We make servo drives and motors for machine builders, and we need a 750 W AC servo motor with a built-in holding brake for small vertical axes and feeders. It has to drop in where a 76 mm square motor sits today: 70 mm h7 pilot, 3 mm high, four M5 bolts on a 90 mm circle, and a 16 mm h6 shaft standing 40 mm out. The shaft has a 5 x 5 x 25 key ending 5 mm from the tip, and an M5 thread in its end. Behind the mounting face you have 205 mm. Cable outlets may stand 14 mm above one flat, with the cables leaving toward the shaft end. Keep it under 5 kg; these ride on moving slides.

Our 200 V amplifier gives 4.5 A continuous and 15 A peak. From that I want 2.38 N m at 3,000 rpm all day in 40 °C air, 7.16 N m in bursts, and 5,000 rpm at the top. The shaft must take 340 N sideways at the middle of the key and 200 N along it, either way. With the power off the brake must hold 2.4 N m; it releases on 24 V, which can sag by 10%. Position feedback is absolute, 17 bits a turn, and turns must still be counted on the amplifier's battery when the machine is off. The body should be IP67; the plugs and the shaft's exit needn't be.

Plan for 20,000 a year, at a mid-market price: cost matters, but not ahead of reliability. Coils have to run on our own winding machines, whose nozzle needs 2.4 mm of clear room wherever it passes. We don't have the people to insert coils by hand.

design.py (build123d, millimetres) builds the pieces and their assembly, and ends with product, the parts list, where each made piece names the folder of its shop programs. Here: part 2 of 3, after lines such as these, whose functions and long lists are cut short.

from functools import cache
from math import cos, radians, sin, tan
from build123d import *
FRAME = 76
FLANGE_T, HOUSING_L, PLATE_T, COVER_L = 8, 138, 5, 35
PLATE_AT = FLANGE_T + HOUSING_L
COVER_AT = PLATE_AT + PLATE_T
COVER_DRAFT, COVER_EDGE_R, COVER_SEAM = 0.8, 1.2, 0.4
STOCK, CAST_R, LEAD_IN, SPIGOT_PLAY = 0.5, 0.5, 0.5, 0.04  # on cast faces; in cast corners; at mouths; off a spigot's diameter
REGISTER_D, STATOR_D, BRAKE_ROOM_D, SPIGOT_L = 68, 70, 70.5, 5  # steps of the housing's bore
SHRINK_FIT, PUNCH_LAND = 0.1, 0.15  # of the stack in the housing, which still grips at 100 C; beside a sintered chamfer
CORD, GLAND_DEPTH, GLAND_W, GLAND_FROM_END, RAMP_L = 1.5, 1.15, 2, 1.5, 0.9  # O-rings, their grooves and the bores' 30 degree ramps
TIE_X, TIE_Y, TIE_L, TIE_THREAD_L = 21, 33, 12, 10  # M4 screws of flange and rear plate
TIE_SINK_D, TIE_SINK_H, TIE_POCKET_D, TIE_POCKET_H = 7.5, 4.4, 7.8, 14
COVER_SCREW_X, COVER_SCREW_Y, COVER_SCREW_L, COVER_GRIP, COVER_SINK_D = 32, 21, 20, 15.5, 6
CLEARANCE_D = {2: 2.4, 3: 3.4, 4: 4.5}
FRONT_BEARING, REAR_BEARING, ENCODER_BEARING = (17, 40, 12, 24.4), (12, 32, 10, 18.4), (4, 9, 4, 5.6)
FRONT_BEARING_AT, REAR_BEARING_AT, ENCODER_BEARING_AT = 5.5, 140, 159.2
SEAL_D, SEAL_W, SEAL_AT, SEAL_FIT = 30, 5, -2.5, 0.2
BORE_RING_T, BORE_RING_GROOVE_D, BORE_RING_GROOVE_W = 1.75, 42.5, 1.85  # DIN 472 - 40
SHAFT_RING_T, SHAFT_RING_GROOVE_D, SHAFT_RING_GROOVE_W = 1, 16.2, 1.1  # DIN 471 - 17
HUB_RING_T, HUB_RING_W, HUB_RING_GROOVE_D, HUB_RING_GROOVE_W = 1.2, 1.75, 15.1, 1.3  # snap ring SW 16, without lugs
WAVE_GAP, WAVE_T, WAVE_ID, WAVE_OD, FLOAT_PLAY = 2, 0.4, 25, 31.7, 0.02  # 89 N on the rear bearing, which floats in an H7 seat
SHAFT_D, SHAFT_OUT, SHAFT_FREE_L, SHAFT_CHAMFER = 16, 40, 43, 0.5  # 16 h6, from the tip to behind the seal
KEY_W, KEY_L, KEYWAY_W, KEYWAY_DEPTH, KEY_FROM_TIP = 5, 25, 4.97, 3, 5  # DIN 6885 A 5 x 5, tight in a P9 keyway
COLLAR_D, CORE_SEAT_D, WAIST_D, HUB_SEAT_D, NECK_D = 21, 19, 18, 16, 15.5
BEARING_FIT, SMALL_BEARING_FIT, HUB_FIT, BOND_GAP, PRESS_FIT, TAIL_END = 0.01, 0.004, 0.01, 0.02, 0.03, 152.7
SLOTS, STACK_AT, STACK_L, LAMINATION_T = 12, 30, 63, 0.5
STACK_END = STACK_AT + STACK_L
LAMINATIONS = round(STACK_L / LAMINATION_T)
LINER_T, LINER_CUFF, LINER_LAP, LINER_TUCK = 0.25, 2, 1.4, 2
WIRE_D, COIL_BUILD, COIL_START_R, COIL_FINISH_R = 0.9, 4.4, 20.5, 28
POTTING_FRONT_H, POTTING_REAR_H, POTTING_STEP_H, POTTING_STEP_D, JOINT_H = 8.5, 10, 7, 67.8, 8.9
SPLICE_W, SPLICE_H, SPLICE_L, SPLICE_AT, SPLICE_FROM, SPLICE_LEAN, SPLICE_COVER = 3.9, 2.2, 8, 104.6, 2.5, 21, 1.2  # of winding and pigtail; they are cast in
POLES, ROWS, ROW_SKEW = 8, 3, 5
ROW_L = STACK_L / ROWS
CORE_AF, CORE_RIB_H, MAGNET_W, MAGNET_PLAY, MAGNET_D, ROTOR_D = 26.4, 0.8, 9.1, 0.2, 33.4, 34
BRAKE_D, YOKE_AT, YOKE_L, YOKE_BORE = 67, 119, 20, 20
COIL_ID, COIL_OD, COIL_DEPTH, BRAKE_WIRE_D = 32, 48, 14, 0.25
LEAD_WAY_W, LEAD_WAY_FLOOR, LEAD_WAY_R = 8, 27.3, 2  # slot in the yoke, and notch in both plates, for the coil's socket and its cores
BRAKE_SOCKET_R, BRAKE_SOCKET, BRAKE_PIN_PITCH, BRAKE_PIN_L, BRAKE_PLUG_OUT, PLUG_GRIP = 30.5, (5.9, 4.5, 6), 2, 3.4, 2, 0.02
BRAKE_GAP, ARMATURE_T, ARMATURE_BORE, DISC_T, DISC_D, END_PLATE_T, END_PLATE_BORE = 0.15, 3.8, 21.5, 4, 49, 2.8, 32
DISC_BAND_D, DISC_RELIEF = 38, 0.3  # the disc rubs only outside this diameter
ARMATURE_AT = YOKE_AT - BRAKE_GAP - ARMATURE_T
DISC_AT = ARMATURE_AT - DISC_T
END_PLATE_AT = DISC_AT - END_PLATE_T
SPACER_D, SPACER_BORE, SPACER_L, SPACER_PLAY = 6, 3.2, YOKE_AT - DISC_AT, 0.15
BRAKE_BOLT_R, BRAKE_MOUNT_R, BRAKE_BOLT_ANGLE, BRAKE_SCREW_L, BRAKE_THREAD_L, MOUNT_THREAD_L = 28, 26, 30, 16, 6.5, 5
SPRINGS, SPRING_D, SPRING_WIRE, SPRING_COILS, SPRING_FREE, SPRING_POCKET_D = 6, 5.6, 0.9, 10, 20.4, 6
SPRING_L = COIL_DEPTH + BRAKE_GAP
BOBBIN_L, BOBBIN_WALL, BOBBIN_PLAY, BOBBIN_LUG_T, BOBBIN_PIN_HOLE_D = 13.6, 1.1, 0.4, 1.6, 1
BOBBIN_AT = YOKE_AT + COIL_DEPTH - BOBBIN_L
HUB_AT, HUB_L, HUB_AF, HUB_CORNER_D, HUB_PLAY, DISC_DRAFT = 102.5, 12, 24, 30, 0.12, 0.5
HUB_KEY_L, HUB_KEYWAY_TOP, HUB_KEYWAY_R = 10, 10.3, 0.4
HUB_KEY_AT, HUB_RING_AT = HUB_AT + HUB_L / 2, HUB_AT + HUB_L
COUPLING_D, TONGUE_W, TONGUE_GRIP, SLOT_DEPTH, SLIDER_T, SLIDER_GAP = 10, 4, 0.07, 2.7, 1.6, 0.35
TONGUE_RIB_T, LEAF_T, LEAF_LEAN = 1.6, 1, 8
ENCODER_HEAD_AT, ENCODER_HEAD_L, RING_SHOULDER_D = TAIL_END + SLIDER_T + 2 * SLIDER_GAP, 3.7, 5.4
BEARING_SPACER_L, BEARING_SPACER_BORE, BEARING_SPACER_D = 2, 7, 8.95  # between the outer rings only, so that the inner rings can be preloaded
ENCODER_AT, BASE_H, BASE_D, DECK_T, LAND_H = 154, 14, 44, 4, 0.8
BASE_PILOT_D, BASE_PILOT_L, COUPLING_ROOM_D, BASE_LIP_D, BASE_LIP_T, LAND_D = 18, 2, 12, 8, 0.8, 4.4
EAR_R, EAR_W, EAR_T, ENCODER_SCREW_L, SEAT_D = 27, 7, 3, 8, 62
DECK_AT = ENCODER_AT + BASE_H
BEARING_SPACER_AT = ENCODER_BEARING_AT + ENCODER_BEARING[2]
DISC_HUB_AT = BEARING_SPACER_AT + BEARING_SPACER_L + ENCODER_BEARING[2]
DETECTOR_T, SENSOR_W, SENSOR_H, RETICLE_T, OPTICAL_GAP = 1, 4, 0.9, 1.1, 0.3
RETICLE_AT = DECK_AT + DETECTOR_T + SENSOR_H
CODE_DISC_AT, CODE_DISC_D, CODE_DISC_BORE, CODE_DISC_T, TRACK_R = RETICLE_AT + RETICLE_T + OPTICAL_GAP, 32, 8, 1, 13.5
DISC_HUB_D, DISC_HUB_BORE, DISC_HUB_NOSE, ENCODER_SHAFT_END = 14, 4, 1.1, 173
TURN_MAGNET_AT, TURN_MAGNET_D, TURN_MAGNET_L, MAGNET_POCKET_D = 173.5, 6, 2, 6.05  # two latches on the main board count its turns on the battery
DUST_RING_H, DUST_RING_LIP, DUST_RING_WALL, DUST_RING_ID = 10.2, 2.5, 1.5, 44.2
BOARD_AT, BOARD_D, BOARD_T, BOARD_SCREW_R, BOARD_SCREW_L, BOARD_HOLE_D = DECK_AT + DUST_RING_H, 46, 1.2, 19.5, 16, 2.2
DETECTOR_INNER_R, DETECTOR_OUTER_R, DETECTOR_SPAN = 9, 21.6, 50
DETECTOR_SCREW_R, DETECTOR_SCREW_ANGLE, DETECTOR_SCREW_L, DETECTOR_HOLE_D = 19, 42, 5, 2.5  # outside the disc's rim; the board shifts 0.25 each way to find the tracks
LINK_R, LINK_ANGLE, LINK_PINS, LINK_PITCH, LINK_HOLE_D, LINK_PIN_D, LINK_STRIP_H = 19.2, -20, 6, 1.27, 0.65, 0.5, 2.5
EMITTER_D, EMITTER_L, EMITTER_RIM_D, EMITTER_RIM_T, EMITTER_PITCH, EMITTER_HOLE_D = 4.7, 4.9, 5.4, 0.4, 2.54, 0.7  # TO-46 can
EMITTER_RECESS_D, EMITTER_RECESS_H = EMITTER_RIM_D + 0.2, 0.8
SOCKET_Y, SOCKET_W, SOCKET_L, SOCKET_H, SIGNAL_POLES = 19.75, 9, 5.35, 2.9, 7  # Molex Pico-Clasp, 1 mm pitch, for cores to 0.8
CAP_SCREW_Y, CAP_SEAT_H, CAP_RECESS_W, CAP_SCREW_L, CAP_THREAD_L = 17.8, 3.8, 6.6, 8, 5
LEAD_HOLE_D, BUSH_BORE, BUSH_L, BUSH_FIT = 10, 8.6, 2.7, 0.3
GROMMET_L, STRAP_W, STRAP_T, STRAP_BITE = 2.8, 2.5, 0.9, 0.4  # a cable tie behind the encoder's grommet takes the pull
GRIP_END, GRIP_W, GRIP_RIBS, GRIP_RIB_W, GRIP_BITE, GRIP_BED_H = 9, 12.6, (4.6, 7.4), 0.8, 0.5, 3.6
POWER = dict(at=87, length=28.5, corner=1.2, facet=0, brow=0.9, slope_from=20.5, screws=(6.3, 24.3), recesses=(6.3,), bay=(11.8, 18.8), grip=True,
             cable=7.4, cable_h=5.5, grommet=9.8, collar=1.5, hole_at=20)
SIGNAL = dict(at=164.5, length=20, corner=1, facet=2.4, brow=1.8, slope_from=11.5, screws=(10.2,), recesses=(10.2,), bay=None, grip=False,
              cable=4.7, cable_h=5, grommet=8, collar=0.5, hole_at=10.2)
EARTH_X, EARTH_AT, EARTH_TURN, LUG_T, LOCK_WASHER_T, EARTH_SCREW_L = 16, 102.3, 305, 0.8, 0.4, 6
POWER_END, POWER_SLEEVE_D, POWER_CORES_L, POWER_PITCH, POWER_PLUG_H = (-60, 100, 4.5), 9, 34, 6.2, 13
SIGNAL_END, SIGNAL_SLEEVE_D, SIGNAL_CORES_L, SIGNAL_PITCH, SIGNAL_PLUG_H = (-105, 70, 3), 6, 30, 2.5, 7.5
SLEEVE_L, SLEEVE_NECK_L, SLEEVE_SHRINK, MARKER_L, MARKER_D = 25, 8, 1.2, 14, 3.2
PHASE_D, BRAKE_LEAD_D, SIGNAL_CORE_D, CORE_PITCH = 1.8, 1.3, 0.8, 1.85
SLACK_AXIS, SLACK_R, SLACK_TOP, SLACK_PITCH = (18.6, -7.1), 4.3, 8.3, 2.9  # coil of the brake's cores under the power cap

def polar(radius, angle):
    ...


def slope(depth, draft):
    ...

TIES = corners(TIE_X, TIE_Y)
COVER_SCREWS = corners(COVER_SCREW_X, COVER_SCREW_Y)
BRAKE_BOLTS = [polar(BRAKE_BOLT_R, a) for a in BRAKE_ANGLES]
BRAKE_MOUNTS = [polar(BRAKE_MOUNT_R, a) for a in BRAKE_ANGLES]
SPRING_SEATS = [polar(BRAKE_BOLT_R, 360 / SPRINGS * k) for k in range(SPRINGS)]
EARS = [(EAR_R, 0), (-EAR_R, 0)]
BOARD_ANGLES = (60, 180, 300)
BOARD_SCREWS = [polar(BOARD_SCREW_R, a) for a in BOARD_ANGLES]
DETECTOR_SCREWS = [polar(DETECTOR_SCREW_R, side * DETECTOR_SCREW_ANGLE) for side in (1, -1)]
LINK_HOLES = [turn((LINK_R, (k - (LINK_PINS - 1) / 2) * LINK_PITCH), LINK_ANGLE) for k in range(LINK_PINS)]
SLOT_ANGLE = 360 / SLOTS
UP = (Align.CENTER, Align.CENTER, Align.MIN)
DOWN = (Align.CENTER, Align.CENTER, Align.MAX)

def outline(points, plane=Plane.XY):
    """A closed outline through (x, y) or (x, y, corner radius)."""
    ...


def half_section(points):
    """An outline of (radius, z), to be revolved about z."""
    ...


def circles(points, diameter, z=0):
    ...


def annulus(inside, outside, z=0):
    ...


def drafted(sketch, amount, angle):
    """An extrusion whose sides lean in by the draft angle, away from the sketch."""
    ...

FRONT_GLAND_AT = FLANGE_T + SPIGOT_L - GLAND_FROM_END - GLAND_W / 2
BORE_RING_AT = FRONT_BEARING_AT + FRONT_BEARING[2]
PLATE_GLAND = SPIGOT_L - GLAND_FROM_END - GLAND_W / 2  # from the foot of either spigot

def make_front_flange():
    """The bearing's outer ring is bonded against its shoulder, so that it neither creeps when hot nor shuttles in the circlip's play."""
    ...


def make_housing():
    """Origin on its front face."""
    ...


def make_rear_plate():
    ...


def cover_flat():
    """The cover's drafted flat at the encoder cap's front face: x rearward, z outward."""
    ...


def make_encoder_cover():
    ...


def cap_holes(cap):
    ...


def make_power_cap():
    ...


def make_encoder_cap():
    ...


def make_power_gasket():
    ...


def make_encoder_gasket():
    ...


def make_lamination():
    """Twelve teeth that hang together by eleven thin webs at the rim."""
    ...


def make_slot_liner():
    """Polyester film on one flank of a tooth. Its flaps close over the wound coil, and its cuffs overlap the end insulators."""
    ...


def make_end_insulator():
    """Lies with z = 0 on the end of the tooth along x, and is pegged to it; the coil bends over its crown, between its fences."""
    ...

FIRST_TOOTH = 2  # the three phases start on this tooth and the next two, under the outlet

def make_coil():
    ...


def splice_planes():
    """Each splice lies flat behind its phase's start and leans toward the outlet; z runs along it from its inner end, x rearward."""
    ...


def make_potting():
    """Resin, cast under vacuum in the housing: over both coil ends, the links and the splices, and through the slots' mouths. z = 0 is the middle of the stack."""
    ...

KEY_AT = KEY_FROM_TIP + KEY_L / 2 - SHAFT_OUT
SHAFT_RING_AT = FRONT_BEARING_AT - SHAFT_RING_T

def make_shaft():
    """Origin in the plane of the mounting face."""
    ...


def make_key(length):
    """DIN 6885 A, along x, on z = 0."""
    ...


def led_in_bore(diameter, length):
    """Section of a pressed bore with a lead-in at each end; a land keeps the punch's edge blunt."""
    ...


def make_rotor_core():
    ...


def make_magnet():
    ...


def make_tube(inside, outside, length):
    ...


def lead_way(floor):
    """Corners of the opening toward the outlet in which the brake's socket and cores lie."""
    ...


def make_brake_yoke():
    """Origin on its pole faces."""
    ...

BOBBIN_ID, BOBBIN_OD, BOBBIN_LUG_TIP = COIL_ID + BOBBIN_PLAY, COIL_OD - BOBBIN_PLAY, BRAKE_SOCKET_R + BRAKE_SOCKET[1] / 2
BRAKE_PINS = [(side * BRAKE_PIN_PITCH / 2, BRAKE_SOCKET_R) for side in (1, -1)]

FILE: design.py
def make_brake_bobbin():
    """A lug on its front flange carries the socket, on whose pins both ends of the winding are wrapped and soldered."""
    inner, outer, wall = BOBBIN_ID / 2, BOBBIN_OD / 2, BOBBIN_WALL
    with BuildPart() as bobbin:
        revolve(half_section([(inner, 0), (outer, 0), (outer, wall - 0.15), (inner + wall, wall, 0.3), (inner + wall, BOBBIN_L - wall, 0.3),
                              (outer, BOBBIN_L - wall + 0.15), (outer, BOBBIN_L), (inner, BOBBIN_L), (inner - 0.07, BOBBIN_L / 2)]), Axis.Z)
        half, tip = (LEAD_WAY_W - 2 * BOBBIN_PLAY) / 2, BOBBIN_LUG_TIP
        extrude(outline([(outer - 1, 0), (tip, 0), (tip, BOBBIN_LUG_T), (outer + 1, BOBBIN_LUG_T), (outer - 0.2, wall - 0.2), (outer - 1, wall - 0.2)], Plane.YZ),
                half, both=True)
        extrude(circles(BRAKE_PINS, BOBBIN_PIN_HOLE_D), BOBBIN_LUG_T, mode=Mode.SUBTRACT)
    return bobbin.part


def make_brake_coil():
    inner, outer, wall = BOBBIN_ID / 2 + BOBBIN_WALL, BOBBIN_OD / 2 - 0.3, BOBBIN_WALL
    with BuildPart() as coil:
        revolve(half_section([(inner, wall, 0.3), (outer, wall), (outer, BOBBIN_L - wall), (inner, BOBBIN_L - wall, 0.3)]), Axis.Z)
    return coil.part


def make_armature():
    """Three notches slide on the spacers and take the torque; the fourth clears the socket."""
    with BuildPart() as armature:
        with BuildSketch():
            add(annulus(ARMATURE_BORE, BRAKE_D))
            with PolarLocations(BRAKE_BOLT_R + SPACER_D / 2, 3, BRAKE_BOLT_ANGLE):
                SlotCenterToCenter(SPACER_D, SPACER_D + SPACER_PLAY, mode=Mode.SUBTRACT)
            add(outline(lead_way(LEAD_WAY_FLOOR)), mode=Mode.SUBTRACT)
        extrude(amount=ARMATURE_T)
    return armature.part


def make_end_plate():
    with BuildPart() as plate:
        extrude(annulus(END_PLATE_BORE, BRAKE_D), END_PLATE_T)
        extrude(circles(BRAKE_BOLTS, CLEARANCE_D[3]), END_PLATE_T, mode=Mode.SUBTRACT)
        extrude(outline(lead_way(LEAD_WAY_FLOOR)), END_PLATE_T, mode=Mode.SUBTRACT)
    return plate.part


def make_spacer():
    with BuildPart() as spacer:
        extrude(annulus(SPACER_BORE, SPACER_D), SPACER_L)
    return spacer.part


def make_brake_spring():
    return make_tube(SPRING_D - 2 * SPRING_WIRE, SPRING_D, SPRING_L)


def hub_square(play=0):
    with BuildSketch() as sketch:
        Rectangle(HUB_AF + play, HUB_AF + play, rotation=45)
        Circle((HUB_CORNER_D + play) / 2, mode=Mode.INTERSECT)
    return sketch.sketch


def friction_moulding():
    """With stock on both rubbing bands."""
    rim, band, front, back = DISC_D / 2, DISC_BAND_D / 2, DISC_RELIEF, DISC_T - DISC_RELIEF
    with BuildPart() as moulding:
        revolve(half_section([(0, front), (band - DISC_RELIEF, front), (band + STOCK, -STOCK), (rim, -STOCK), (rim - 0.1, DISC_T + STOCK),
                              (band + STOCK, DISC_T + STOCK), (band - DISC_RELIEF, back), (0, back)]), Axis.Z)
        add(drafted(hub_square(HUB_PLAY + 2 * slope(back, DISC_DRAFT)), DISC_T, DISC_DRAFT), mode=Mode.SUBTRACT)
    return moulding.part


def make_friction_disc():
    """Faced to the thickness that sets the brake's gap."""
    with BuildPart() as disc:
        add(friction_moulding())
        Cylinder(DISC_D, DISC_T, align=UP, mode=Mode.INTERSECT)
    return disc.part


def hub_bore(diameter):
    with BuildSketch() as sketch:
        Circle(diameter / 2)
        RectangleRounded(HUB_KEYWAY_TOP, KEY_W + 0.02, HUB_KEYWAY_R, align=(Align.MIN, Align.CENTER))
    return sketch.sketch


def make_brake_hub():
    """The key takes the torque and a snap ring holds it on, so its fit is light: 65 MPa of hoop stress, 150 MPa in the keyway's corners."""
    with BuildPart() as hub:
        extrude(hub_square(), HUB_L - LEAD_IN)
        add(drafted(Pos(0, 0, HUB_L - LEAD_IN) * hub_square(-2 * PUNCH_LAND), LEAD_IN, 45))
        revolve(led_in_bore(HUB_SEAT_D, HUB_L), Axis.Z, mode=Mode.SUBTRACT)
        extrude(hub_bore(HUB_SEAT_D), HUB_L, mode=Mode.SUBTRACT)
    return hub.part


# ---------------------------------------------------------------- encoder

BASE_SEAT_FROM, BASE_SEAT_TO = ENCODER_BEARING_AT - ENCODER_AT, DISC_HUB_AT - ENCODER_AT
BASE_DECK, BASE_BOSS_H = BASE_H - LAND_H, BASE_SEAT_TO + BASE_LIP_T
BASE_THREADS = BOARD_SCREWS + DETECTOR_SCREWS


def base_casting():
    """Origin on its foot."""
    rim, under, seat, room = BASE_D / 2, BASE_DECK - DECK_T, ENCODER_BEARING[1] / 2, COUPLING_ROOM_D / 2
    front, top, pilot = -BASE_PILOT_L - STOCK, BASE_BOSS_H + STOCK, BASE_PILOT_D / 2 + STOCK
    with BuildPart() as casting:
        revolve(half_section([
            (room + 0.3, front), (pilot, front), (pilot + 0.1, -STOCK), (pilot + 0.7, under, 0.8), (rim - 1.9, under, 0.8), (rim - 1.4, -STOCK),
            (rim + 0.3, -STOCK), (rim - 0.05, BASE_DECK), (7.4, BASE_DECK, CAST_R), (7.1, top), (BASE_LIP_D / 2 - 0.5, top),
            (seat - 0.4, BASE_SEAT_FROM - STOCK), (room - 0.1, BASE_SEAT_FROM - STOCK)]), Axis.Z)
        with BuildSketch(Plane.XY.offset(-STOCK)) as ears:
            with PolarLocations(EAR_R, 2):
                Circle(EAR_W / 2)
            with PolarLocations((EAR_R + rim - 1) / 2, 2):
                Rectangle(EAR_R - rim + 1, EAR_W)
        add(drafted(ears.sketch, EAR_T + STOCK, 3))
        add(drafted(circles(BASE_THREADS, LAND_D, BASE_DECK), LAND_H + STOCK, 6))
    return casting.part


def make_encoder_base():
    """The floor of the coupling's room is bored back, so that the shaft's head runs clear of it."""
    seat, room, pilot, lip = (ENCODER_BEARING[1] + BOND_GAP) / 2, COUPLING_ROOM_D / 2, (BASE_PILOT_D - SPIGOT_PLAY) / 2, BASE_LIP_D / 2
    with BuildPart() as base:
        add(base_casting())
        revolve(half_section([
            (0, -5), (40, -5), (40, 0), (pilot, 0), (pilot, 0.3 - BASE_PILOT_L), (pilot - 0.3, -BASE_PILOT_L), (room - 0.5, -BASE_PILOT_L),
            (room - 0.5, BASE_SEAT_FROM), (seat + 0.3, BASE_SEAT_FROM), (seat, BASE_SEAT_FROM + 0.3), (seat, BASE_SEAT_TO),
            (lip, BASE_SEAT_TO), (lip, BASE_BOSS_H), (40, BASE_BOSS_H), (40, 20), (0, 20)]), Axis.Z, mode=Mode.SUBTRACT)
        extrude(circles(BASE_THREADS, LAND_D + 1, BASE_H), STOCK, mode=Mode.SUBTRACT)
        extrude(circles(EARS, CLEARANCE_D[3]), EAR_T, mode=Mode.SUBTRACT)
        extrude(circles(BASE_THREADS, 2, BASE_H), -DECK_T - LAND_H - 1.5, mode=Mode.SUBTRACT)
    return base.part


def encoder_shaft_profile():
    """(radius, z) from the head's face. The first inner ring is pressed on; the second and the hub slide on, and are bonded."""
    head, shoulder, journal = COUPLING_D / 2, RING_SHOULDER_D / 2, (ENCODER_BEARING[0] + SMALL_BEARING_FIT) / 2
    seat, step, end = (station - ENCODER_HEAD_AT for station in (ENCODER_BEARING_AT, BEARING_SPACER_AT + 0.5, ENCODER_SHAFT_END))
    bonded = (DISC_HUB_BORE - BOND_GAP) / 2
    return [(head, 0), (head, ENCODER_HEAD_L), (shoulder, ENCODER_HEAD_L), (shoulder, seat), (journal, seat), (journal, step), (bonded, step),
            (bonded, end - 0.3), (bonded - 0.3, end)]


def make_encoder_shaft():
    with BuildPart() as shaft:
        revolve(half_section([(0, 0), *encoder_shaft_profile(), (0, ENCODER_SHAFT_END - ENCODER_HEAD_AT)]), Axis.Z)
        Box(TONGUE_W, 2 * COUPLING_D, SLOT_DEPTH, align=UP, mode=Mode.SUBTRACT)
    return shaft.part


def make_bearing_spacer():
    with BuildPart() as spacer:
        extrude(annulus(BEARING_SPACER_BORE, BEARING_SPACER_D), BEARING_SPACER_L)
    return spacer.part


LEAF_CREST = SLOT_DEPTH - 0.3  # above the slider's face


def slider_moulding(stock=0.15):
    """A tongue on each face, crosswise: a stiff rib and a leaning leaf, both with a lead-in. With stock, the leaf's flank stands upright."""
    flank, lead, lean = (TONGUE_W + TONGUE_GRIP) / 2, SLOT_DEPTH - LEAF_CREST, slope(LEAF_CREST, LEAF_LEAN)
    rib_inside, leaf_root = flank - TONGUE_RIB_T, flank - lean - LEAF_T
    rib = [(-rib_inside, 0), (-flank - stock, 0), (-flank - stock, LEAF_CREST - stock), (lead - flank, SLOT_DEPTH), (-rib_inside - slope(SLOT_DEPTH, 1), SLOT_DEPTH)]
    leaf = [(leaf_root, 0), (flank + stock if stock else flank - lean, 0), (flank + stock, LEAF_CREST - stock), (flank - lead, SLOT_DEPTH),
            (leaf_root + slope(SLOT_DEPTH, LEAF_LEAN), SLOT_DEPTH)]
    with BuildPart() as slider:
        Cylinder(COUPLING_D / 2, SLIDER_T, align=UP)
        for part in (rib, leaf):
            extrude(outline([(x, SLIDER_T + z) for x, z in part], Plane.XZ), COUPLING_D / 2 - 0.6, both=True)
            extrude(outline([(y, -z) for y, z in part], Plane.YZ), COUPLING_D / 2 - 0.6, both=True)
    return slider.part


def make_slider():
    """The Oldham coupling's middle, greased. Each leaf bears with its crest only, and holds its rib against the slot's other flank;
    0.05 of scatter in tongue and slot still leaves it sprung."""
    return slider_moulding(stock=0)


def disc_hub_profile():
    """(radius, z) of the outside, from the nose that bears on the inner ring."""
    nose, flange, pilot = RING_SHOULDER_D / 2, DISC_HUB_D / 2, CODE_DISC_BORE / 2 - 0.03
    seat, end = CODE_DISC_AT - DISC_HUB_AT, TURN_MAGNET_AT + TURN_MAGNET_L - DISC_HUB_AT
    return [(nose, 0), (nose, DISC_HUB_NOSE), (flange, DISC_HUB_NOSE), (flange, seat), (pilot, seat), (pilot, end - 0.3), (pilot - 0.3, end)]


def make_disc_hub():
    """Carries the code disc, and the turn magnet in its end."""
    bore, pocket, floor = DISC_HUB_BORE / 2, MAGNET_POCKET_D / 2, TURN_MAGNET_AT - DISC_HUB_AT
    with BuildPart() as hub:
        revolve(half_section([(bore, 0.3), (bore + 0.3, 0), *disc_hub_profile(), (pocket, floor + TURN_MAGNET_L), (pocket, floor), (bore, floor)]), Axis.Z)
    return hub.part


def make_dust_ring():
    """Shuts the disc in, carries the main board on three columns and holds the emitter. z = 0 lies on the base's lands."""
    inner, top, holder_h = DUST_RING_ID / 2, DUST_RING_H, 3.7
    outer, lean = inner + DUST_RING_WALL, slope(DUST_RING_H + DUST_RING_LIP, 0.6)
    with BuildPart() as ring:
        revolve(half_section([(inner + lean, -DUST_RING_LIP), (outer + lean, -DUST_RING_LIP), (outer, top), (inner, top)]), Axis.Z)
        with BuildSketch(Plane.XY.offset(top)) as columns:
            with PolarLocations(BOARD_SCREW_R, 3, BOARD_ANGLES[0]):
                Circle(2.45)
            with PolarLocations((BOARD_SCREW_R + inner + 1) / 2, 3, BOARD_ANGLES[0]):
                Rectangle(inner + 1 - BOARD_SCREW_R, 2)
        add(drafted(columns.sketch, -top, 0.6))
        with Locations(*BOARD_SCREWS):
            Cone(BOARD_HOLE_D / 2 + 0.12, BOARD_HOLE_D / 2, top, align=UP, mode=Mode.SUBTRACT)
        with BuildSketch(Plane.XY.offset(top)) as holder:
            with Locations((TRACK_R, 0)):
                Circle(EMITTER_RECESS_D / 2 + 1.2)
                Rectangle(inner + 0.7 - TRACK_R, 2.4, align=(Align.MIN, Align.CENTER))
        add(drafted(holder.sketch, -holder_h, 1))
        extrude(circles([(TRACK_R, 0)], EMITTER_D + 0.1, top), -holder_h, mode=Mode.SUBTRACT)
        extrude(circles([(TRACK_R, 0)], EMITTER_RECESS_D, top), -EMITTER_RECESS_H, mode=Mode.SUBTRACT)
    return ring.part


def make_main_board():
    with BuildPart() as board:
        Cylinder(BOARD_D / 2, BOARD_T, align=UP)
        extrude(circles(BOARD_SCREWS, BOARD_HOLE_D), BOARD_T, mode=Mode.SUBTRACT)
        extrude(circles(LINK_HOLES, LINK_HOLE_D), BOARD_T, mode=Mode.SUBTRACT)
        extrude(circles([(TRACK_R + side * EMITTER_PITCH / 2, 0) for side in (1, -1)], EMITTER_HOLE_D), BOARD_T, mode=Mode.SUBTRACT)
    return board.part


def make_detector_board():
    with BuildPart() as board:
        with BuildSketch():
            add(annulus(2 * DETECTOR_INNER_R, 2 * DETECTOR_OUTER_R))
            Polygon((0, 0), polar(BOARD_D, -DETECTOR_SPAN), polar(BOARD_D, DETECTOR_SPAN), align=None, mode=Mode.INTERSECT)
        extrude(amount=DETECTOR_T)
        extrude(circles(DETECTOR_SCREWS, DETECTOR_HOLE_D), DETECTOR_T, mode=Mode.SUBTRACT)
        extrude(circles(LINK_HOLES, LINK_HOLE_D), DETECTOR_T, mode=Mode.SUBTRACT)
    return board.part


# ---------------------------------------------------------------- bought parts

def make_socket_screw(d, length):
    """ISO 4762."""
    head, key = {3: (5.5, 2.5), 4: (7, 3)}[d]
    tip = 0.12 * d
    with BuildPart() as screw:
        revolve(half_section([(0, -length), (d / 2 - tip, -length), (d / 2, tip - length), (d / 2, 0), (head / 2, 0), (head / 2, 0.9 * d),
                              (head / 2 - 0.09 * d, d), (0, d)]), Axis.Z)
        with BuildSketch(Plane.XY.offset(d)):
            RegularPolygon(key / 2, 6, major_radius=False)
        extrude(amount=-0.55 * d, mode=Mode.SUBTRACT)
    return screw.part


def make_pan_screw(d, length):
    """ISO 7045."""
    head, height = {2: (4, 1.6), 3: (5.6, 2.4)}[d]
    tip = 0.12 * d
    with BuildPart() as screw:
        revolve(half_section([(0, -length), (d / 2 - tip, -length), (d / 2, tip - length), (d / 2, 0), (head / 2, 0), (head / 2, height, 0.55 * height),
                              (0, height)]), Axis.Z)
        with BuildSketch(Plane.XY.offset(height)):
            Rectangle(d, 0.25 * d)
            Rectangle(0.25 * d, d)
        extrude(amount=-0.6 * height, mode=Mode.SUBTRACT)
    return screw.part


def make_inner_ring(bearing):
    """With its raceway."""
    bore, _, width, land = bearing
    with BuildPart() as ring:
        extrude(annulus(bore, land), width)
        with Locations((0, 0, width / 2)):
            Torus(land / 2 + 0.15 * width, 0.25 * width + 0.02, mode=Mode.SUBTRACT)
    return ring.part


def make_outer_ring(bearing):
    """With its balls and shields."""
    _, outside, width, land = bearing
    inner, outer = land / 2 + 0.1, outside / 2
    lip = outer - 0.3 * (outer - inner)
    with BuildPart() as ring:
        revolve(half_section([(inner, 0.3), (lip, 0.3), (lip, 0), (outer, 0), (outer, width), (lip, width), (lip, width - 0.3), (inner, width - 0.3)]), Axis.Z)
        with Locations((0, 0, width / 2)):
            Torus(land / 2 + 0.15 * width, 0.25 * width)
    return ring.part


def make_o_ring(seat_d):
    """Stretched onto the spigot of that diameter, and drawn unsqueezed."""
    with BuildPart() as ring:
        Torus((seat_d - GLAND_DEPTH) / 2, CORD / 2)
    return ring.part


def make_lead_bush():
    """Its collar lies on z = 0."""
    bore, shank, collar = BUSH_BORE / 2, (LEAD_HOLE_D + BUSH_FIT) / 2, LEAD_HOLE_D / 2 + 0.8
    with BuildPart() as bush:
        revolve(half_section([(bore, -BUSH_L, 0.3), (shank - 0.3, -BUSH_L), (shank, 0.5 - BUSH_L), (shank, 0), (collar, 0), (collar, 0.6), (bore, 0.6, 0.5)]), Axis.Z)
    return bush.part


def make_cable_tie(cap):
    """Drawn tight into the jacket; its head bears on the cap's front wall. In the cap's coordinates."""
    inner = (cap["cable"] - STRAP_BITE) / 2
    with BuildPart() as tie:
        with BuildSketch(Plane.YZ.offset(GROMMET_L)):
            with Locations((0, cap["cable_h"])):
                Circle(inner + STRAP_T)
                Rectangle(inner + 4, 4, align=(Align.MAX, Align.CENTER))
                Circle(inner, mode=Mode.SUBTRACT)
        extrude(amount=STRAP_W)
    return tie.part


def make_lip_seal():
    """Rubber-covered; drawn unsqueezed. Its back and second lip are at z = 0, and its main lip opens toward +z, the wet side."""
    lip, outer = SHAFT_D / 2 - 0.15, (SEAL_D + SEAL_FIT) / 2
    with BuildPart() as seal:
        revolve(half_section([(lip + 0.1, 0), (outer - 0.4, 0), (outer, 0.4), (outer, SEAL_W), (outer - 1.3, SEAL_W), (outer - 1.3, 1.4), (lip + 2, 1.4),
                              (lip + 2.2, 4.4), (lip + 0.9, 4.4), (lip, 3.4), (lip + 0.9, 1.4), (lip + 0.1, 0.3)]), Axis.Z)
    return seal.part


def make_circlip(groove_d, width, thickness, lug):
    """DIN 471 (width > 0) or DIN 472 (width < 0), as it sits in its groove."""
    seat, side = groove_d / 2, 1 if width > 0 else -1
    eyes = [polar(seat + side * lug / 2, way * (lug / 2 + 0.8) / radians(seat)) for way in (1, -1)]
    with BuildPart() as clip:
        with BuildSketch():
            Circle(seat + max(width, 0))
            with Locations(*eyes):
                Circle(lug / 2 - 0.05)
            Circle(seat if side > 0 else 0.1, mode=Mode.SUBTRACT)
            Rectangle(groove_d, 1.6, align=(Align.MIN, Align.CENTER), mode=Mode.SUBTRACT)
            if side < 0:
                with BuildSketch(mode=Mode.SUBTRACT):
                    Circle(seat + width)
                    with Locations(*eyes):
                        Circle(lug / 2 - 0.05, mode=Mode.SUBTRACT)
            with Locations(*eyes):
                Circle(0.22 * lug, mode=Mode.SUBTRACT)
        extrude(amount=thickness)
    return clip.part


def make_hub_ring():
    with BuildPart() as ring:
        with BuildSketch():
            add(annulus(HUB_RING_GROOVE_D, HUB_RING_GROOVE_D + 2 * HUB_RING_W))
            Rectangle(HUB_SEAT_D, 2, align=(Align.MAX, Align.CENTER), mode=Mode.SUBTRACT)
        extrude(amount=HUB_RING_T)
    return ring.part


def make_wave_washer():
    """Three waves, 3.8 high when free; drawn a little higher than its gap"""
    sections = []
    for angle in range(0, 361, 10):
        z = WAVE_GAP / 2 + (WAVE_GAP + 0.3 - WAVE_T) / 2 * cos(radians(3 * angle))
        rim = [(WAVE_ID / 2, z - WAVE_T / 2), (WAVE_OD / 2, z - WAVE_T / 2), (WAVE_OD / 2, z + WAVE_T / 2), (WAVE_ID / 2, z + WAVE_T / 2)]
        sections.append(Rot(0, 0, angle) * half_section(rim))
    with BuildPart() as washer:
        loft(sections[:19], ruled=True)
        loft(sections[18:], ruled=True)
    return washer.part


def make_emitter():
    """A point source in a metal can, behind a collimating lens."""
    rim, can, lens, lens_h = EMITTER_RIM_D / 2, EMITTER_D / 2, 2, 1.1
    with BuildPart() as lamp:
        with BuildSketch(Plane.XZ):
            with BuildLine():
                Polyline((0, EMITTER_L), (0, 0), (rim, 0), (rim, EMITTER_RIM_T), (can, EMITTER_RIM_T), (can, EMITTER_L - lens_h), (lens, EMITTER_L - lens_h))
                TangentArc((0, EMITTER_L), (lens, EMITTER_L - lens_h), tangent=(1, 0))
            make_face()
        revolve(axis=Axis.Z)
        with GridLocations(EMITTER_PITCH, 0, 2, 1):
            Cylinder(0.225, 3, align=DOWN)
    return lamp.part


def make_square(width, height):
    with BuildPart() as square:
        Box(width, width, height, align=UP)
    return square.part

def make_turn_magnet():
    with BuildPart() as magnet:
        Cylinder(TURN_MAGNET_D / 2, TURN_MAGNET_L, align=UP)
    return magnet.part


def make_board_link():
    """The strip of a stacking header; z = 0 is the detector board's top. The pins above it give as the board is aligned."""
    with BuildPart() as link:
        Box(2, LINK_PINS * LINK_PITCH, LINK_STRIP_H, align=UP)
        with GridLocations(0, LINK_PITCH, 1, LINK_PINS):
            Cylinder(LINK_PIN_D / 2 - 0.01, LINK_STRIP_H, align=UP, mode=Mode.SUBTRACT)
    return link.part


def make_link_pin():
    with BuildPart() as pin:
        Cylinder(LINK_PIN_D / 2, DUST_RING_H + BOARD_T + 0.8, align=UP)
    return pin.part


def make_board_socket():
    """Side entry, mouth toward +y; a rib on its roof keys the plug."""
    with BuildPart() as socket:
        Box(SOCKET_W, SOCKET_L, SOCKET_H, align=UP)
        with Locations((0, 1, 0.5)):
            Box(SOCKET_W - 1.4, SOCKET_L, 1.9, align=UP, mode=Mode.SUBTRACT)
        with Locations((0, 0, SOCKET_H)):
            Box(1, SOCKET_L, 0.9, align=DOWN)
    return socket.part


def make_board_plug():
    with BuildPart() as plug:
        with Locations((0, 1 - SOCKET_L / 2, 0.52)):
            Box(SOCKET_W - 1.4 + PLUG_GRIP, SOCKET_L - 1, 1.86, align=(Align.CENTER, Align.MIN, Align.MIN))
        with Locations((0, 0, SOCKET_H)):
            Box(1.1, SOCKET_L, 0.95, align=DOWN, mode=Mode.SUBTRACT)
        with Locations((0, SOCKET_L / 2, 0.1)):
            Box(SOCKET_W, 2, SOCKET_H - 0.1, align=(Align.CENTER, Align.MIN, Align.MIN))
    return plug.part


def make_brake_socket():
    """Two poles, mouth toward +z; a slot in one wall keys the plug."""
    width, depth, height = BRAKE_SOCKET
    with BuildPart() as socket:
        Box(width, depth, height, align=UP)
        with Locations((0, 0, 1.2)):
            Box(width - 1, depth - 1, height, align=UP, mode=Mode.SUBTRACT)
            Box(1.2, depth, height, align=(Align.CENTER, Align.MIN, Align.MIN), mode=Mode.SUBTRACT)
        with GridLocations(BRAKE_PIN_PITCH, 0, 2, 1):
            Box(0.5, 0.5, BRAKE_PIN_L, align=DOWN)
    return socket.part


def make_brake_plug():
    width, depth, height = BRAKE_SOCKET
    with BuildPart() as plug:
        with Locations((0, 0, 1.2)):
            Box(width - 1 + PLUG_GRIP, depth - 1.04, height - 1.2, align=UP)
            Box(1.1, depth / 2, height - 1.2, align=(Align.CENTER, Align.MIN, Align.MIN))
        with Locations((0, 0, height)):
            Box(width, depth, BRAKE_PLUG_OUT, align=UP)
    return plug.part


def make_sleeve(cable_d, sleeve_d):
    """Shrunk over the jacket's end, and down onto the cores beyond it."""
    bore, outside, neck, step = cable_d / 2, sleeve_d / 2, SLEEVE_SHRINK / 2, SLEEVE_L - SLEEVE_NECK_L
    with BuildPart() as sleeve:
        revolve(half_section([(bore, 0), (outside, 0), (outside, step + 0.3, 0.6), (outside - 1.5 * neck, step + 1.3, 0.6), (outside - 1.5 * neck, SLEEVE_L),
                              (bore - neck, SLEEVE_L), (bore - neck, step + 0.6), (bore, step)]), Axis.Z)
    return sleeve.part


def make_splice():
    """A 3.3 mm barrel, as it is crimped flat over both conductors."""
    with BuildPart() as splice:
        with BuildSketch():
            SlotOverall(SPLICE_W, SPLICE_H, rotation=90)
            SlotOverall(2 * WIRE_D, WIRE_D, rotation=90, mode=Mode.SUBTRACT)
        extrude(amount=SPLICE_L)
    return splice.part


def make_earth_lug():
    """Ring terminal, barrel along +x."""
    with BuildPart() as lug:
        with BuildSketch():
            Circle(2.75)
            Rectangle(5.5, 2.6, align=(Align.MIN, Align.CENTER))
            Circle(1.6, mode=Mode.SUBTRACT)
        extrude(amount=LUG_T)
        with BuildSketch(Plane.YZ.offset(4.5)):
            with Locations((0, 1.6)):
                Circle(1.55)
                Circle(PHASE_D / 2, mode=Mode.SUBTRACT)
        extrude(amount=4)
    return lug.part


def make_power_plug():
    """Six poles in two rows; the cores enter at x = 0, the latch is on top."""
    width, body, nose = 3 * POWER_PITCH + 1, 13, 11
    with BuildPart() as plug:
        Box(body, width, POWER_PLUG_H, align=(Align.MIN, Align.CENTER, Align.CENTER))
        with Locations((body - 1, 0)):
            Box(2, width + 4, POWER_PLUG_H - 4)
        with BuildSketch(Plane.YZ.offset(body)):
            with GridLocations(POWER_PITCH, POWER_PITCH, 3, 2):
                RectangleRounded(POWER_PITCH - 0.7, POWER_PITCH - 0.7, 0.8)
        extrude(amount=nose)
        for x, depth in ((0, 4), (body + nose, -8)):
            with BuildSketch(Plane.YZ.offset(x)):
                with GridLocations(POWER_PITCH, POWER_PITCH, 3, 2):
                    Rectangle(3.8, 3.8)
            extrude(amount=depth, mode=Mode.SUBTRACT)
        top = POWER_PLUG_H / 2
        extrude(outline([(9, top), (11.5, top), (11.5, top + 2), (18, top + 2), (18, top + 0.8), (19.5, top + 0.8), (21, top + 3.2), (3, top + 3.2),
                         (3, top + 4), (1, top + 4), (1, top + 2), (9, top + 2)], Plane.XZ), 2.5, both=True)
        for side in (4.5, -3.5):
            extrude(outline([(2, top), (body, top), (body, top + 3.5), (8, top + 3.5)], Plane.XZ.offset(side)), -1)
    return plug.part


def make_encoder_plug():
    """Seven pins in a hood, with a catch under it; the cores enter at x = 0, z = 0 is their level."""
    width, body, hood = SIGNAL_POLES * SIGNAL_PITCH + 1, 11, 12
    with BuildPart() as plug:
        Box(body, width, 4, align=(Align.MIN, Align.CENTER, Align.CENTER))
        with Locations((body, 0, -0.5)):
            Box(hood, width + 2, 6, align=(Align.MIN, Align.CENTER, Align.CENTER))
        with Locations((body + 4, 0, -0.5)):
            Box(hood, width, 4.2, align=(Align.MIN, Align.CENTER, Align.CENTER), mode=Mode.SUBTRACT)
        with Locations((body + hood, 0, -0.5)):
            Box(6, width + 4, 4.2, mode=Mode.SUBTRACT)
        with Locations((body + 3, 0, 2.5 - SIGNAL_PLUG_H)):
            Box(7, 7, 1.5, align=(Align.MIN, Align.CENTER, Align.MIN))
        for x, size, depth, mode in ((body + 4, 0.64, 5, Mode.ADD), (0, 1.7, 3, Mode.SUBTRACT)):
            with BuildSketch(Plane.YZ.offset(x)):
                with GridLocations(SIGNAL_PITCH, 0, SIGNAL_POLES, 1):
                    Rectangle(size, size)
            extrude(amount=depth, mode=mode)
    return plug.part


# ---------------------------------------------------------------- places

MOTOR = Plane((0, 0, FRAME / 2), x_dir=(0, 0, 1), z_dir=(-1, 0, 0)).location


def at(station, xy=(0, 0), angle=0, forward=False):
    """A place at that station; forward turns the piece's z toward the shaft's tip."""
    return MOTOR * Pos(*xy, station) * Rot(0, 0, angle) * Rot(180 if forward else 0, 0, 0)


def on_shaft(station, shaft_d):
    return MOTOR * Plane((shaft_d / 2 - KEYWAY_DEPTH, 0, station), x_dir=(0, 0, 1), z_dir=(1, 0, 0)).location


def world(x, y, station):
    return [-station, y, FRAME / 2 + x]


def lying(x, y, z):
    """A tube's place along +x."""
    return Pos(x, y, z) * Rot(0, 90, 0)


POWER_FLAT = MOTOR * Plane((0, FRAME / 2, POWER["at"]), x_dir=(0, 0, 1), z_dir=(0, 1, 0)).location
SIGNAL_FLAT = at(COVER_AT) * cover_flat().location
EARTH_PLACE = POWER_FLAT * Pos(EARTH_AT - POWER["at"], EARTH_X) * Rot(0, 0, EARTH_TURN)
POWER_PLUG_AT = (POWER_END[0] + POWER_CORES_L, POWER_END[1], POWER_PLUG_H / 2)
SIGNAL_PLUG_AT = (SIGNAL_END[0] + SIGNAL_CORES_L, SIGNAL_END[1], SIGNAL_PLUG_H - 2.5)
STACK_MIDDLE = STACK_AT + STACK_L / 2
SKEWS = [(row - (ROWS - 1) / 2) * ROW_SKEW for row in range(ROWS)]


# ---------------------------------------------------------------- wiring

def lead(d, finish, points, first=None, last=None):
    """A cable through points of the fixed body; first and last are its directions at the ends."""
    chords = [Vector(*q) - Vector(*p) for p, q in zip(points, points[1:])]
    ways = [Vector(*first) if first else chords[0], *(a / a.dot(a) + b / b.dot(b) for a, b in zip(chords, chords[1:])), Vector(*last) if last else chords[-1]]
    return {"d": d, "finish": finish, "through": [["frame", [round(v, 2) for v in p], [round(v, 3) for v in way.normalized()]] for p, way in zip(points, ways)]}


def inner_lead(d, finish, points, first=None, last=None):
    """The same through (x, y, station)."""
    return lead(d, finish, [world(*p) for p in points], first, last)


FORWARD, REARWARD = (1, 0, 0), (-1, 0, 0)
JOINTS_AT, POWER_Y, POWER_JACKET_END = STACK_END + JOINT_H, FRAME / 2 + POWER["cable_h"], GRIP_END + 0.8
SIGNAL_Y = FRAME / 2 + SIGNAL["cable_h"] - slope(SIGNAL["at"] - COVER_AT, COVER_DRAFT)
SIGNAL_JACKET_AT, SOCKET_LEVEL = SIGNAL["at"] + GROMMET_L + STRAP_W + 0.3, BOARD_AT + BOARD_T + SOCKET_H / 2


def winding_leads():
    """Each phase runs from its splice to a tooth under the outlet and on to every third tooth; the three ends meet in the star"""
    leads, bend = [], SPLICE_AT - JOINTS_AT
    for plane in splice_planes():
        arc = [(u - bend, 0, bend - SPLICE_FROM - v) for u, v in (polar(bend, angle) for angle in (90, 45, 0))]
        leads.append(inner_lead(WIRE_D, "copper", [plane.from_local_coords(p) for p in (*arc, (0, 0, SPLICE_L - 1))], REARWARD))
    for tooth in range(FIRST_TOOTH, FIRST_TOOTH + SLOTS - 3):
        spiral = [(*polar(COIL_FINISH_R + (COIL_START_R - COIL_FINISH_R) * k / 6, (tooth + k / 2) * SLOT_ANGLE), JOINTS_AT) for k in range(7)]
        leads.append(inner_lead(WIRE_D, "copper", spiral))
    for tooth in (FIRST_TOOTH - 3, FIRST_TOOTH - 2):
        leads.append(inner_lead(WIRE_D, "copper", [(*polar(COIL_FINISH_R, (tooth + k / 2) * SLOT_ANGLE), JOINTS_AT) for k in range(3)]))
    return leads


def quarter(x, y, station, radius, start, way):
    """Four points of a quarter circle about (y, station), from an angle that counts from +y toward the rear."""
    return [(x, y + u, station + v) for u, v in (polar(radius, start + way * 30 * k) for k in range(4))]


def under_cap(*points):
    """(x, y, station) of points in the power cap's coordinates."""
    return [(y, FRAME / 2 + z, POWER["at"] + x) for x, y, z in points]


def phase_cores():
    """Unbroken from the jacket's end, down through the bush, into the resin and to their splices"""
    leads, level, bend = [], POWER["cable_h"] - 0.5, 6.5
    for side, plane, colour in zip((1, 0, -1), splice_planes(), ("red", "white", "black")):
        x = side * CORE_PITCH
        leads.append(inner_lead(PHASE_D, colour + " plastic", [
            *under_cap((POWER_JACKET_END, x, level)), *quarter(x, FRAME / 2 + level - bend, SPLICE_AT - bend, bend, 0, 1),
            *[plane.from_local_coords((0, 0, SPLICE_L + z)) for z in (1.5, 0)]], REARWARD))
    return leads


def earth_core():
    """Its bow is 9 longer than the straight way to the lug, so a pull on the cable reaches it last"""
    bow = under_cap((POWER_JACKET_END, 0.8, 7), (15.1, -0.5, 7.8), (19.8, -0.4, 7), (22.8, 2, 4.7), (22.5, 5.7, 2.4))
    barrel, crimp = (EARTH_PLACE * Pos(8.5, 0, 1.6)).position, (EARTH_PLACE * Pos(5, 0, 1.6)).position
    return [lead(PHASE_D, "#5a9e2f plastic", [*[world(*p) for p in bow], list(barrel), list(crimp)], REARWARD)]


def brake_cores():
    """Unbroken from the jacket's end to the brake's plug. Their coil pays out over 40, so the plug is mated outside the housing"""
    leads, plug_at = [], BOBBIN_AT - BRAKE_SOCKET[2] - BRAKE_PLUG_OUT
    entries = [(POWER_JACKET_END, -1, 7.6), (14.1, -5.3, 8.4)], [(POWER_JACKET_END, -2, 6.7), (14.1, -5.5, 6.9)]
    dives = [(22.3, -4.2, 3.6), (20.5, -0.9, 2.3), (19.5, 1, -1.4), (21.3, 1, -6.2)], [(22.3, -4.3, 2.1), (20.8, -2, 0.5), (19.9, -1, -2.6), (21.5, -1, -6.3)]
    for k, ((x, y), entry, dive) in enumerate(zip(BRAKE_PINS, entries, dives)):
        turns = [(SLACK_AXIS[0] + u, SLACK_AXIS[1] + v, SLACK_TOP - SLACK_PITCH * (k / 2 + n / 8)) for n in range(13) for u, v in [polar(SLACK_R, 180 + 45 * n)]]
        leads.append(inner_lead(BRAKE_LEAD_D, "yellow plastic", [*under_cap(*entry, *turns, *dive), (x, y, plug_at)], REARWARD, REARWARD))
        wrap_at = BOBBIN_AT + BOBBIN_LUG_T + 1
        leads.append(inner_lead(BRAKE_WIRE_D, "copper", [(x, y, wrap_at), (x, BOBBIN_OD / 2 - 0.4, wrap_at)]))
    return leads


SIGNAL_COLOURS = ("red", "black", "blue", "brown", "#f0b0b0", "purple", "green")  # 5 V, 0 V, data +, data -, battery +, battery -, shield
BUNDLE = [polar(0.95, angle) for angle in (180, 120, 240)] + [(0, 0)] + [polar(0.95, angle) for angle in (60, 300, 0)]


def signal_cores():
    """From the plug on the main board to the jacket's end in the cap. Their loop lets the cover be lifted off the plug"""
    plug_y, hole_at = SOCKET_Y + SOCKET_L / 2 + 2, SIGNAL["at"] + SIGNAL["hole_at"]
    path = [Vector(p) for p in (
        *quarter(0, plug_y, SOCKET_LEVEL - 3.2, 3.2, 90, -1), (0, 27.4, 174), (1.2, 26.6, 168), (7, 26.4, 163.5), (14.5, 24, 163), (20, 20.5, 166.5),
        (19.5, 21.5, 172), (13, 26.3, hole_at), (5, 29.8, hole_at), (1, 33.4, hole_at), *quarter(0, SIGNAL_Y - 4.6, hole_at - 4.6, 4.6, 90, -1))]
    across, sections = Vector(1, 0, 0), []
    for n, point in enumerate(path):
        way = (path[min(n + 1, len(path) - 1)] - path[max(n - 1, 0)]).normalized() if 0 < n < len(path) - 1 else Vector(0, 1, 0) if n == 0 else Vector(0, 0, -1)
        across = (across - way * across.dot(way)).normalized()
        gathered = min(1, max(0, (n - 4) / 3))  # flat at the plug, round in the loop
        sections.append([point + across * (gathered * u + (1 - gathered) * (k - SIGNAL_POLES // 2)) + way.cross(across) * min(1, max(0, (n - 3) / 2)) * v
                         for k, (u, v) in enumerate(BUNDLE)])
    return [inner_lead(SIGNAL_CORE_D, colour + " plastic", points, (0, 1, 0), FORWARD) for colour, points in zip(SIGNAL_COLOURS, zip(*sections))]


def fanned(d, colour, start, plug, depth):
    """A core from the jacket's end, through the sleeve's neck, to its place in the plug; its last stretch is straight."""
    x, y, z = plug
    return lead(d, colour + " plastic", [(start[0] - SLEEVE_NECK_L, *start[1:]), start, (x - MARKER_L - 2, y, z), (x + depth, y, z)], FORWARD, FORWARD)


POWER_POLES = [(POWER_PLUG_AT[0], POWER_PLUG_AT[1] + column * POWER_PITCH, POWER_PLUG_AT[2] + row * POWER_PITCH / 2) for row in (1, -1) for column in (-1, 0, 1)]
SIGNAL_PINS = [(SIGNAL_PLUG_AT[0], SIGNAL_PLUG_AT[1] + (k - SIGNAL_POLES // 2) * SIGNAL_PITCH, SIGNAL_PLUG_AT[2]) for k in range(SIGNAL_POLES)]
MARKERS = [(x - MARKER_L - 1, y, z) for x, y, z in (POWER_POLES[0], SIGNAL_PINS[0])]


def pigtails():
    (px, py, pz), (sx, sy, sz) = POWER_END, SIGNAL_END
    leads = [
        lead(POWER["cable"], "black rubber", [
            world(0, POWER_Y, POWER["at"] + POWER_JACKET_END), world(0, POWER_Y, POWER["at"] - POWER["collar"] - 1), (-62, 44.5, 47.5), (-53, 46, 71), (-60, 48, 88),
            (-80, 50, 101), (-107, 55, 101.5), (-123.5, 66, 87), (-129.5, 75, 64), (-130, 84, 38), (-120, 94, 15), (px - SLEEVE_L - 8, py, pz),
            (px - SLEEVE_NECK_L, py, pz)], FORWARD, FORWARD),
        lead(SIGNAL["cable"], "black rubber", [
            world(0, SIGNAL_Y, SIGNAL_JACKET_AT), world(0, SIGNAL_Y, SIGNAL["at"] - 4), (-140, 44, 30), (-118, 44, 13), (-92, 45, 10), (-70, 49, 19), (-61, 53, 40),
            (-65, 50, 59), (-77, 45, 70), (-102, 43, 81.5), (-123, 43, 84), (-151, 46, 77), (-166, 55, 59), (-170, 64, 35), (-161, 69, 13),
            (sx - SLEEVE_L - 8, sy, sz), (sx - SLEEVE_NECK_L, sy, sz)], FORWARD, FORWARD)]
    cores, gathered = zip(POWER_POLES, ("red", "white", "black", "#5a9e2f", "yellow", "yellow"), (PHASE_D,) * 4 + (BRAKE_LEAD_D,) * 2), CORE_PITCH / POWER_PITCH
    for pole, colour, d in cores:
        leads.append(fanned(d, colour, (px, py + (pole[1] - py) * gathered, pz + (pole[2] - POWER_PLUG_AT[2]) * gathered), pole, 4))
    for pin, colour, (u, v) in zip(SIGNAL_PINS, SIGNAL_COLOURS, BUNDLE):
        leads.append(fanned(SIGNAL_CORE_D, colour, (sx, sy + u, sz + v), pin, 3))
    return leads


def copies(piece, last, first=1):
    return [f"{piece}-{k}" for k in range(first, last + 1)]


def put(what, way, travel):
    return {"put": [what] if isinstance(what, str) else what, "from": list(way), "travel": travel}


if __name__ == "__main__":
    lamination, liner, insulator, coil = make_lamination(), make_slot_liner(), make_end_insulator(), make_coil()
    core, magnet, spring, spacer = make_rotor_core(), make_magnet(), make_brake_spring(), make_spacer()
    tie_screw, brake_screw = make_socket_screw(4, TIE_L), make_socket_screw(3, BRAKE_SCREW_L)
    cover_screw, short_screw = make_socket_screw(3, COVER_SCREW_L), make_socket_screw(3, CAP_SCREW_L)
    board_screw, detector_screw = make_pan_screw(2, BOARD_SCREW_L), make_pan_screw(2, DETECTOR_SCREW_L)
    small_inner, small_outer, o_ring = make_inner_ring(ENCODER_BEARING), make_outer_ring(ENCODER_BEARING), make_o_ring(REGISTER_D)
    small_stations, teeth = (ENCODER_BEARING_AT, BEARING_SPACER_AT + BEARING_SPACER_L), [k * SLOT_ANGLE for k in range(SLOTS)]
    marker, splice = make_tube(MARKER_D - 0.8, MARKER_D, MARKER_L), make_splice()
    socket_place, brake_socket_place = at(BOARD_AT + BOARD_T, (0, SOCKET_Y)), at(BOBBIN_AT, (0, BRAKE_SOCKET_R), forward=True)

    assembly = Compound(children=[
        at(FLANGE_T) * make_housing(),  # Housing-1
        at(0) * make_front_flange(),  # Front flange-1
        at(PLATE_AT) * make_rear_plate(),  # Rear plate-1
        at(COVER_AT) * make_encoder_cover(),  # Encoder cover-1
        *[at(TIE_SINK_H, p, forward=True) * tie_screw for p in TIES],  # Frame screw
        *[at(COVER_AT, p) * tie_screw for p in TIES],  # Frame screw
        *[at(COVER_AT + COVER_GRIP, p) * cover_screw for p in COVER_SCREWS],  # Cover screw
        *[at(s) * o_ring for s in (FRONT_GLAND_AT, COVER_AT + PLATE_GLAND)],  # Spigot O-ring
        at(PLATE_AT - PLATE_GLAND) * make_o_ring(BRAKE_ROOM_D),  # Plate O-ring-1
        at(SEAL_AT + SEAL_W, forward=True) * make_lip_seal(),  # Shaft seal-1
        at(FRONT_BEARING_AT) * make_outer_ring(FRONT_BEARING),  # Front bearing outer-1
        at(FRONT_BEARING_AT) * make_inner_ring(FRONT_BEARING),  # Front bearing inner-1
        at(BORE_RING_AT) * make_circlip(BORE_RING_GROOVE_D, -3.6, BORE_RING_T, 5.8),  # Bore ring-1
        at(SHAFT_RING_AT) * make_circlip(SHAFT_RING_GROOVE_D, 2.1, SHAFT_RING_T, 3.8),  # Shaft ring-1
        at(REAR_BEARING_AT) * make_outer_ring(REAR_BEARING),  # Rear bearing outer-1
        at(REAR_BEARING_AT) * make_inner_ring(REAR_BEARING),  # Rear bearing inner-1
        at(REAR_BEARING_AT + REAR_BEARING[2]) * make_wave_washer(),  # Wave washer-1
        *[at(STACK_AT + k * LAMINATION_T) * lamination for k in range(LAMINATIONS)],  # Lamination
        *[at(STACK_AT - LINER_CUFF, angle=a) * liner for a in teeth],  # Slot liner
        *[at(STACK_END + LINER_CUFF, angle=a, forward=True) * liner for a in teeth],  # Slot liner
        *[at(STACK_AT, angle=a, forward=True) * insulator for a in teeth],  # End insulator
        *[at(STACK_END, angle=a) * insulator for a in teeth],  # End insulator
        *[at(STACK_MIDDLE, angle=a) * coil for a in teeth],  # Coil
        *[MOTOR * plane.location * splice for plane in splice_planes()],  # Splice
        at(STACK_MIDDLE) * make_potting(),  # Potting-1
        at(0) * make_shaft(),  # Shaft-1
        on_shaft(KEY_AT, SHAFT_D) * make_key(KEY_L),  # Key-1
        *[at(STACK_AT + row * ROW_L, angle=skew) * core for row, skew in enumerate(SKEWS)],  # Rotor core
        *[at(STACK_AT + row * ROW_L + 0.1, angle=skew + 360 / POLES * k) * magnet for row, skew in enumerate(SKEWS) for k in range(POLES)],  # Magnet
        at(STACK_AT) * make_tube(MAGNET_D, ROTOR_D, STACK_L),  # Magnet wrap-1
        on_shaft(HUB_KEY_AT, HUB_SEAT_D) * make_key(HUB_KEY_L),  # Hub key-1
        at(HUB_AT) * make_brake_hub(),  # Brake hub-1
        at(HUB_RING_AT) * make_hub_ring(),  # Hub ring-1
        at(DISC_AT) * make_friction_disc(),  # Friction disc-1
        at(YOKE_AT) * make_brake_yoke(),  # Brake yoke-1
        at(BOBBIN_AT) * make_brake_bobbin(),  # Brake bobbin-1
        at(BOBBIN_AT) * make_brake_coil(),  # Brake coil-1
        brake_socket_place * make_brake_socket(),  # Brake socket-1
        brake_socket_place * make_brake_plug(),  # Brake plug-1
        *[at(YOKE_AT - BRAKE_GAP, p) * spring for p in SPRING_SEATS],  # Brake spring
        at(ARMATURE_AT) * make_armature(),  # Armature-1
        *[at(DISC_AT, p) * spacer for p in BRAKE_BOLTS],  # Spacer
        at(END_PLATE_AT) * make_end_plate(),  # End plate-1
        *[at(END_PLATE_AT, p, forward=True) * brake_screw for p in BRAKE_BOLTS],  # Brake screw
        *[at(COVER_AT, p) * brake_screw for p in BRAKE_MOUNTS],  # Brake screw
        at(TAIL_END + SLIDER_GAP) * make_slider(),  # Slider-1
        at(ENCODER_AT) * make_encoder_base(),  # Encoder base-1
        *[at(s) * small_outer for s in small_stations],  # Encoder bearing outer
        *[at(s) * small_inner for s in small_stations],  # Encoder bearing inner
        at(BEARING_SPACER_AT) * make_bearing_spacer(),  # Bearing spacer-1
        at(ENCODER_HEAD_AT) * make_encoder_shaft(),  # Encoder shaft-1
        at(DISC_HUB_AT) * make_disc_hub(),  # Disc hub-1
        at(CODE_DISC_AT) * make_tube(CODE_DISC_BORE, CODE_DISC_D, CODE_DISC_T),  # Code disc-1
        at(TURN_MAGNET_AT) * make_turn_magnet(),  # Turn magnet-1
        at(DECK_AT) * make_detector_board(),  # Detector board-1
        at(DECK_AT + DETECTOR_T, (TRACK_R, 0)) * make_square(SENSOR_W, SENSOR_H),  # Sensor-1
        at(RETICLE_AT, (TRACK_R, 0)) * make_square(SENSOR_W, RETICLE_T),  # Reticle-1
        *[at(DECK_AT + DETECTOR_T, p) * detector_screw for p in DETECTOR_SCREWS],  # Detector screw
        at(DECK_AT + DETECTOR_T, polar(LINK_R, LINK_ANGLE), LINK_ANGLE) * make_board_link(),  # Board link-1
        *[at(DECK_AT, p) * make_link_pin() for p in LINK_HOLES],  # Link pin
        at(DECK_AT) * make_dust_ring(),  # Dust ring-1
        at(BOARD_AT - EMITTER_RECESS_H + EMITTER_RIM_T, (TRACK_R, 0), forward=True) * make_emitter(),  # Emitter-1
        at(BOARD_AT) * make_main_board(),  # Main board-1
        *[at(BOARD_AT + BOARD_T, p) * board_screw for p in BOARD_SCREWS],  # Board screw
        socket_place * make_board_socket(),  # Board socket-1
        socket_place * make_board_plug(),  # Board plug-1
        *[at(ENCODER_AT + EAR_T, p) * short_screw for p in EARS],  # Encoder screw
        EARTH_PLACE * make_earth_lug(),  # Earth lug-1
        EARTH_PLACE * Pos(0, 0, LUG_T) * make_tube(3.2, 6, LOCK_WASHER_T),  # Earth washer-1
        EARTH_PLACE * Pos(0, 0, LUG_T + LOCK_WASHER_T) * make_pan_screw(3, EARTH_SCREW_L),  # Earth screw-1
        SIGNAL_FLAT * make_cable_tie(SIGNAL),  # Encoder cable tie-1
        *[flat * Pos(cap["hole_at"], 0) * make_lead_bush() for flat, cap in ((POWER_FLAT, POWER), (SIGNAL_FLAT, SIGNAL))],  # Lead bush
        POWER_FLAT * make_power_gasket(),  # Power gasket-1
        POWER_FLAT * make_power_cap(),  # Power cap-1
        SIGNAL_FLAT * make_encoder_gasket(),  # Encoder gasket-1
        SIGNAL_FLAT * make_encoder_cap(),  # Encoder cap-1
        *[flat * Pos(*p, CAP_SEAT_H) * short_screw for flat, cap in ((POWER_FLAT, POWER), (SIGNAL_FLAT, SIGNAL)) for p in cap_holes(cap)],  # Cap screw
        Pos(*POWER_PLUG_AT) * make_power_plug(),  # Power plug-1
        Pos(*SIGNAL_PLUG_AT) * make_encoder_plug(),  # Encoder plug-1
        lying(*POWER_END) * Pos(0, 0, -SLEEVE_L) * make_sleeve(POWER["cable"], POWER_SLEEVE_D),  # Power sleeve-1
        lying(*SIGNAL_END) * Pos(0, 0, -SLEEVE_L) * make_sleeve(SIGNAL["cable"], SIGNAL_SLEEVE_D),  # Encoder sleeve-1
        *[lying(*p) * marker for p in MARKERS],  # Marker tube
    ])

    def made(folder, material, finish, **more):
        return {"folder": folder, "material": material, "finish": finish, **more}

    def bought(name, material, finish, grams, **more):
        return {"bought": name, "material": material, "finish": finish, "grams": grams, **more}
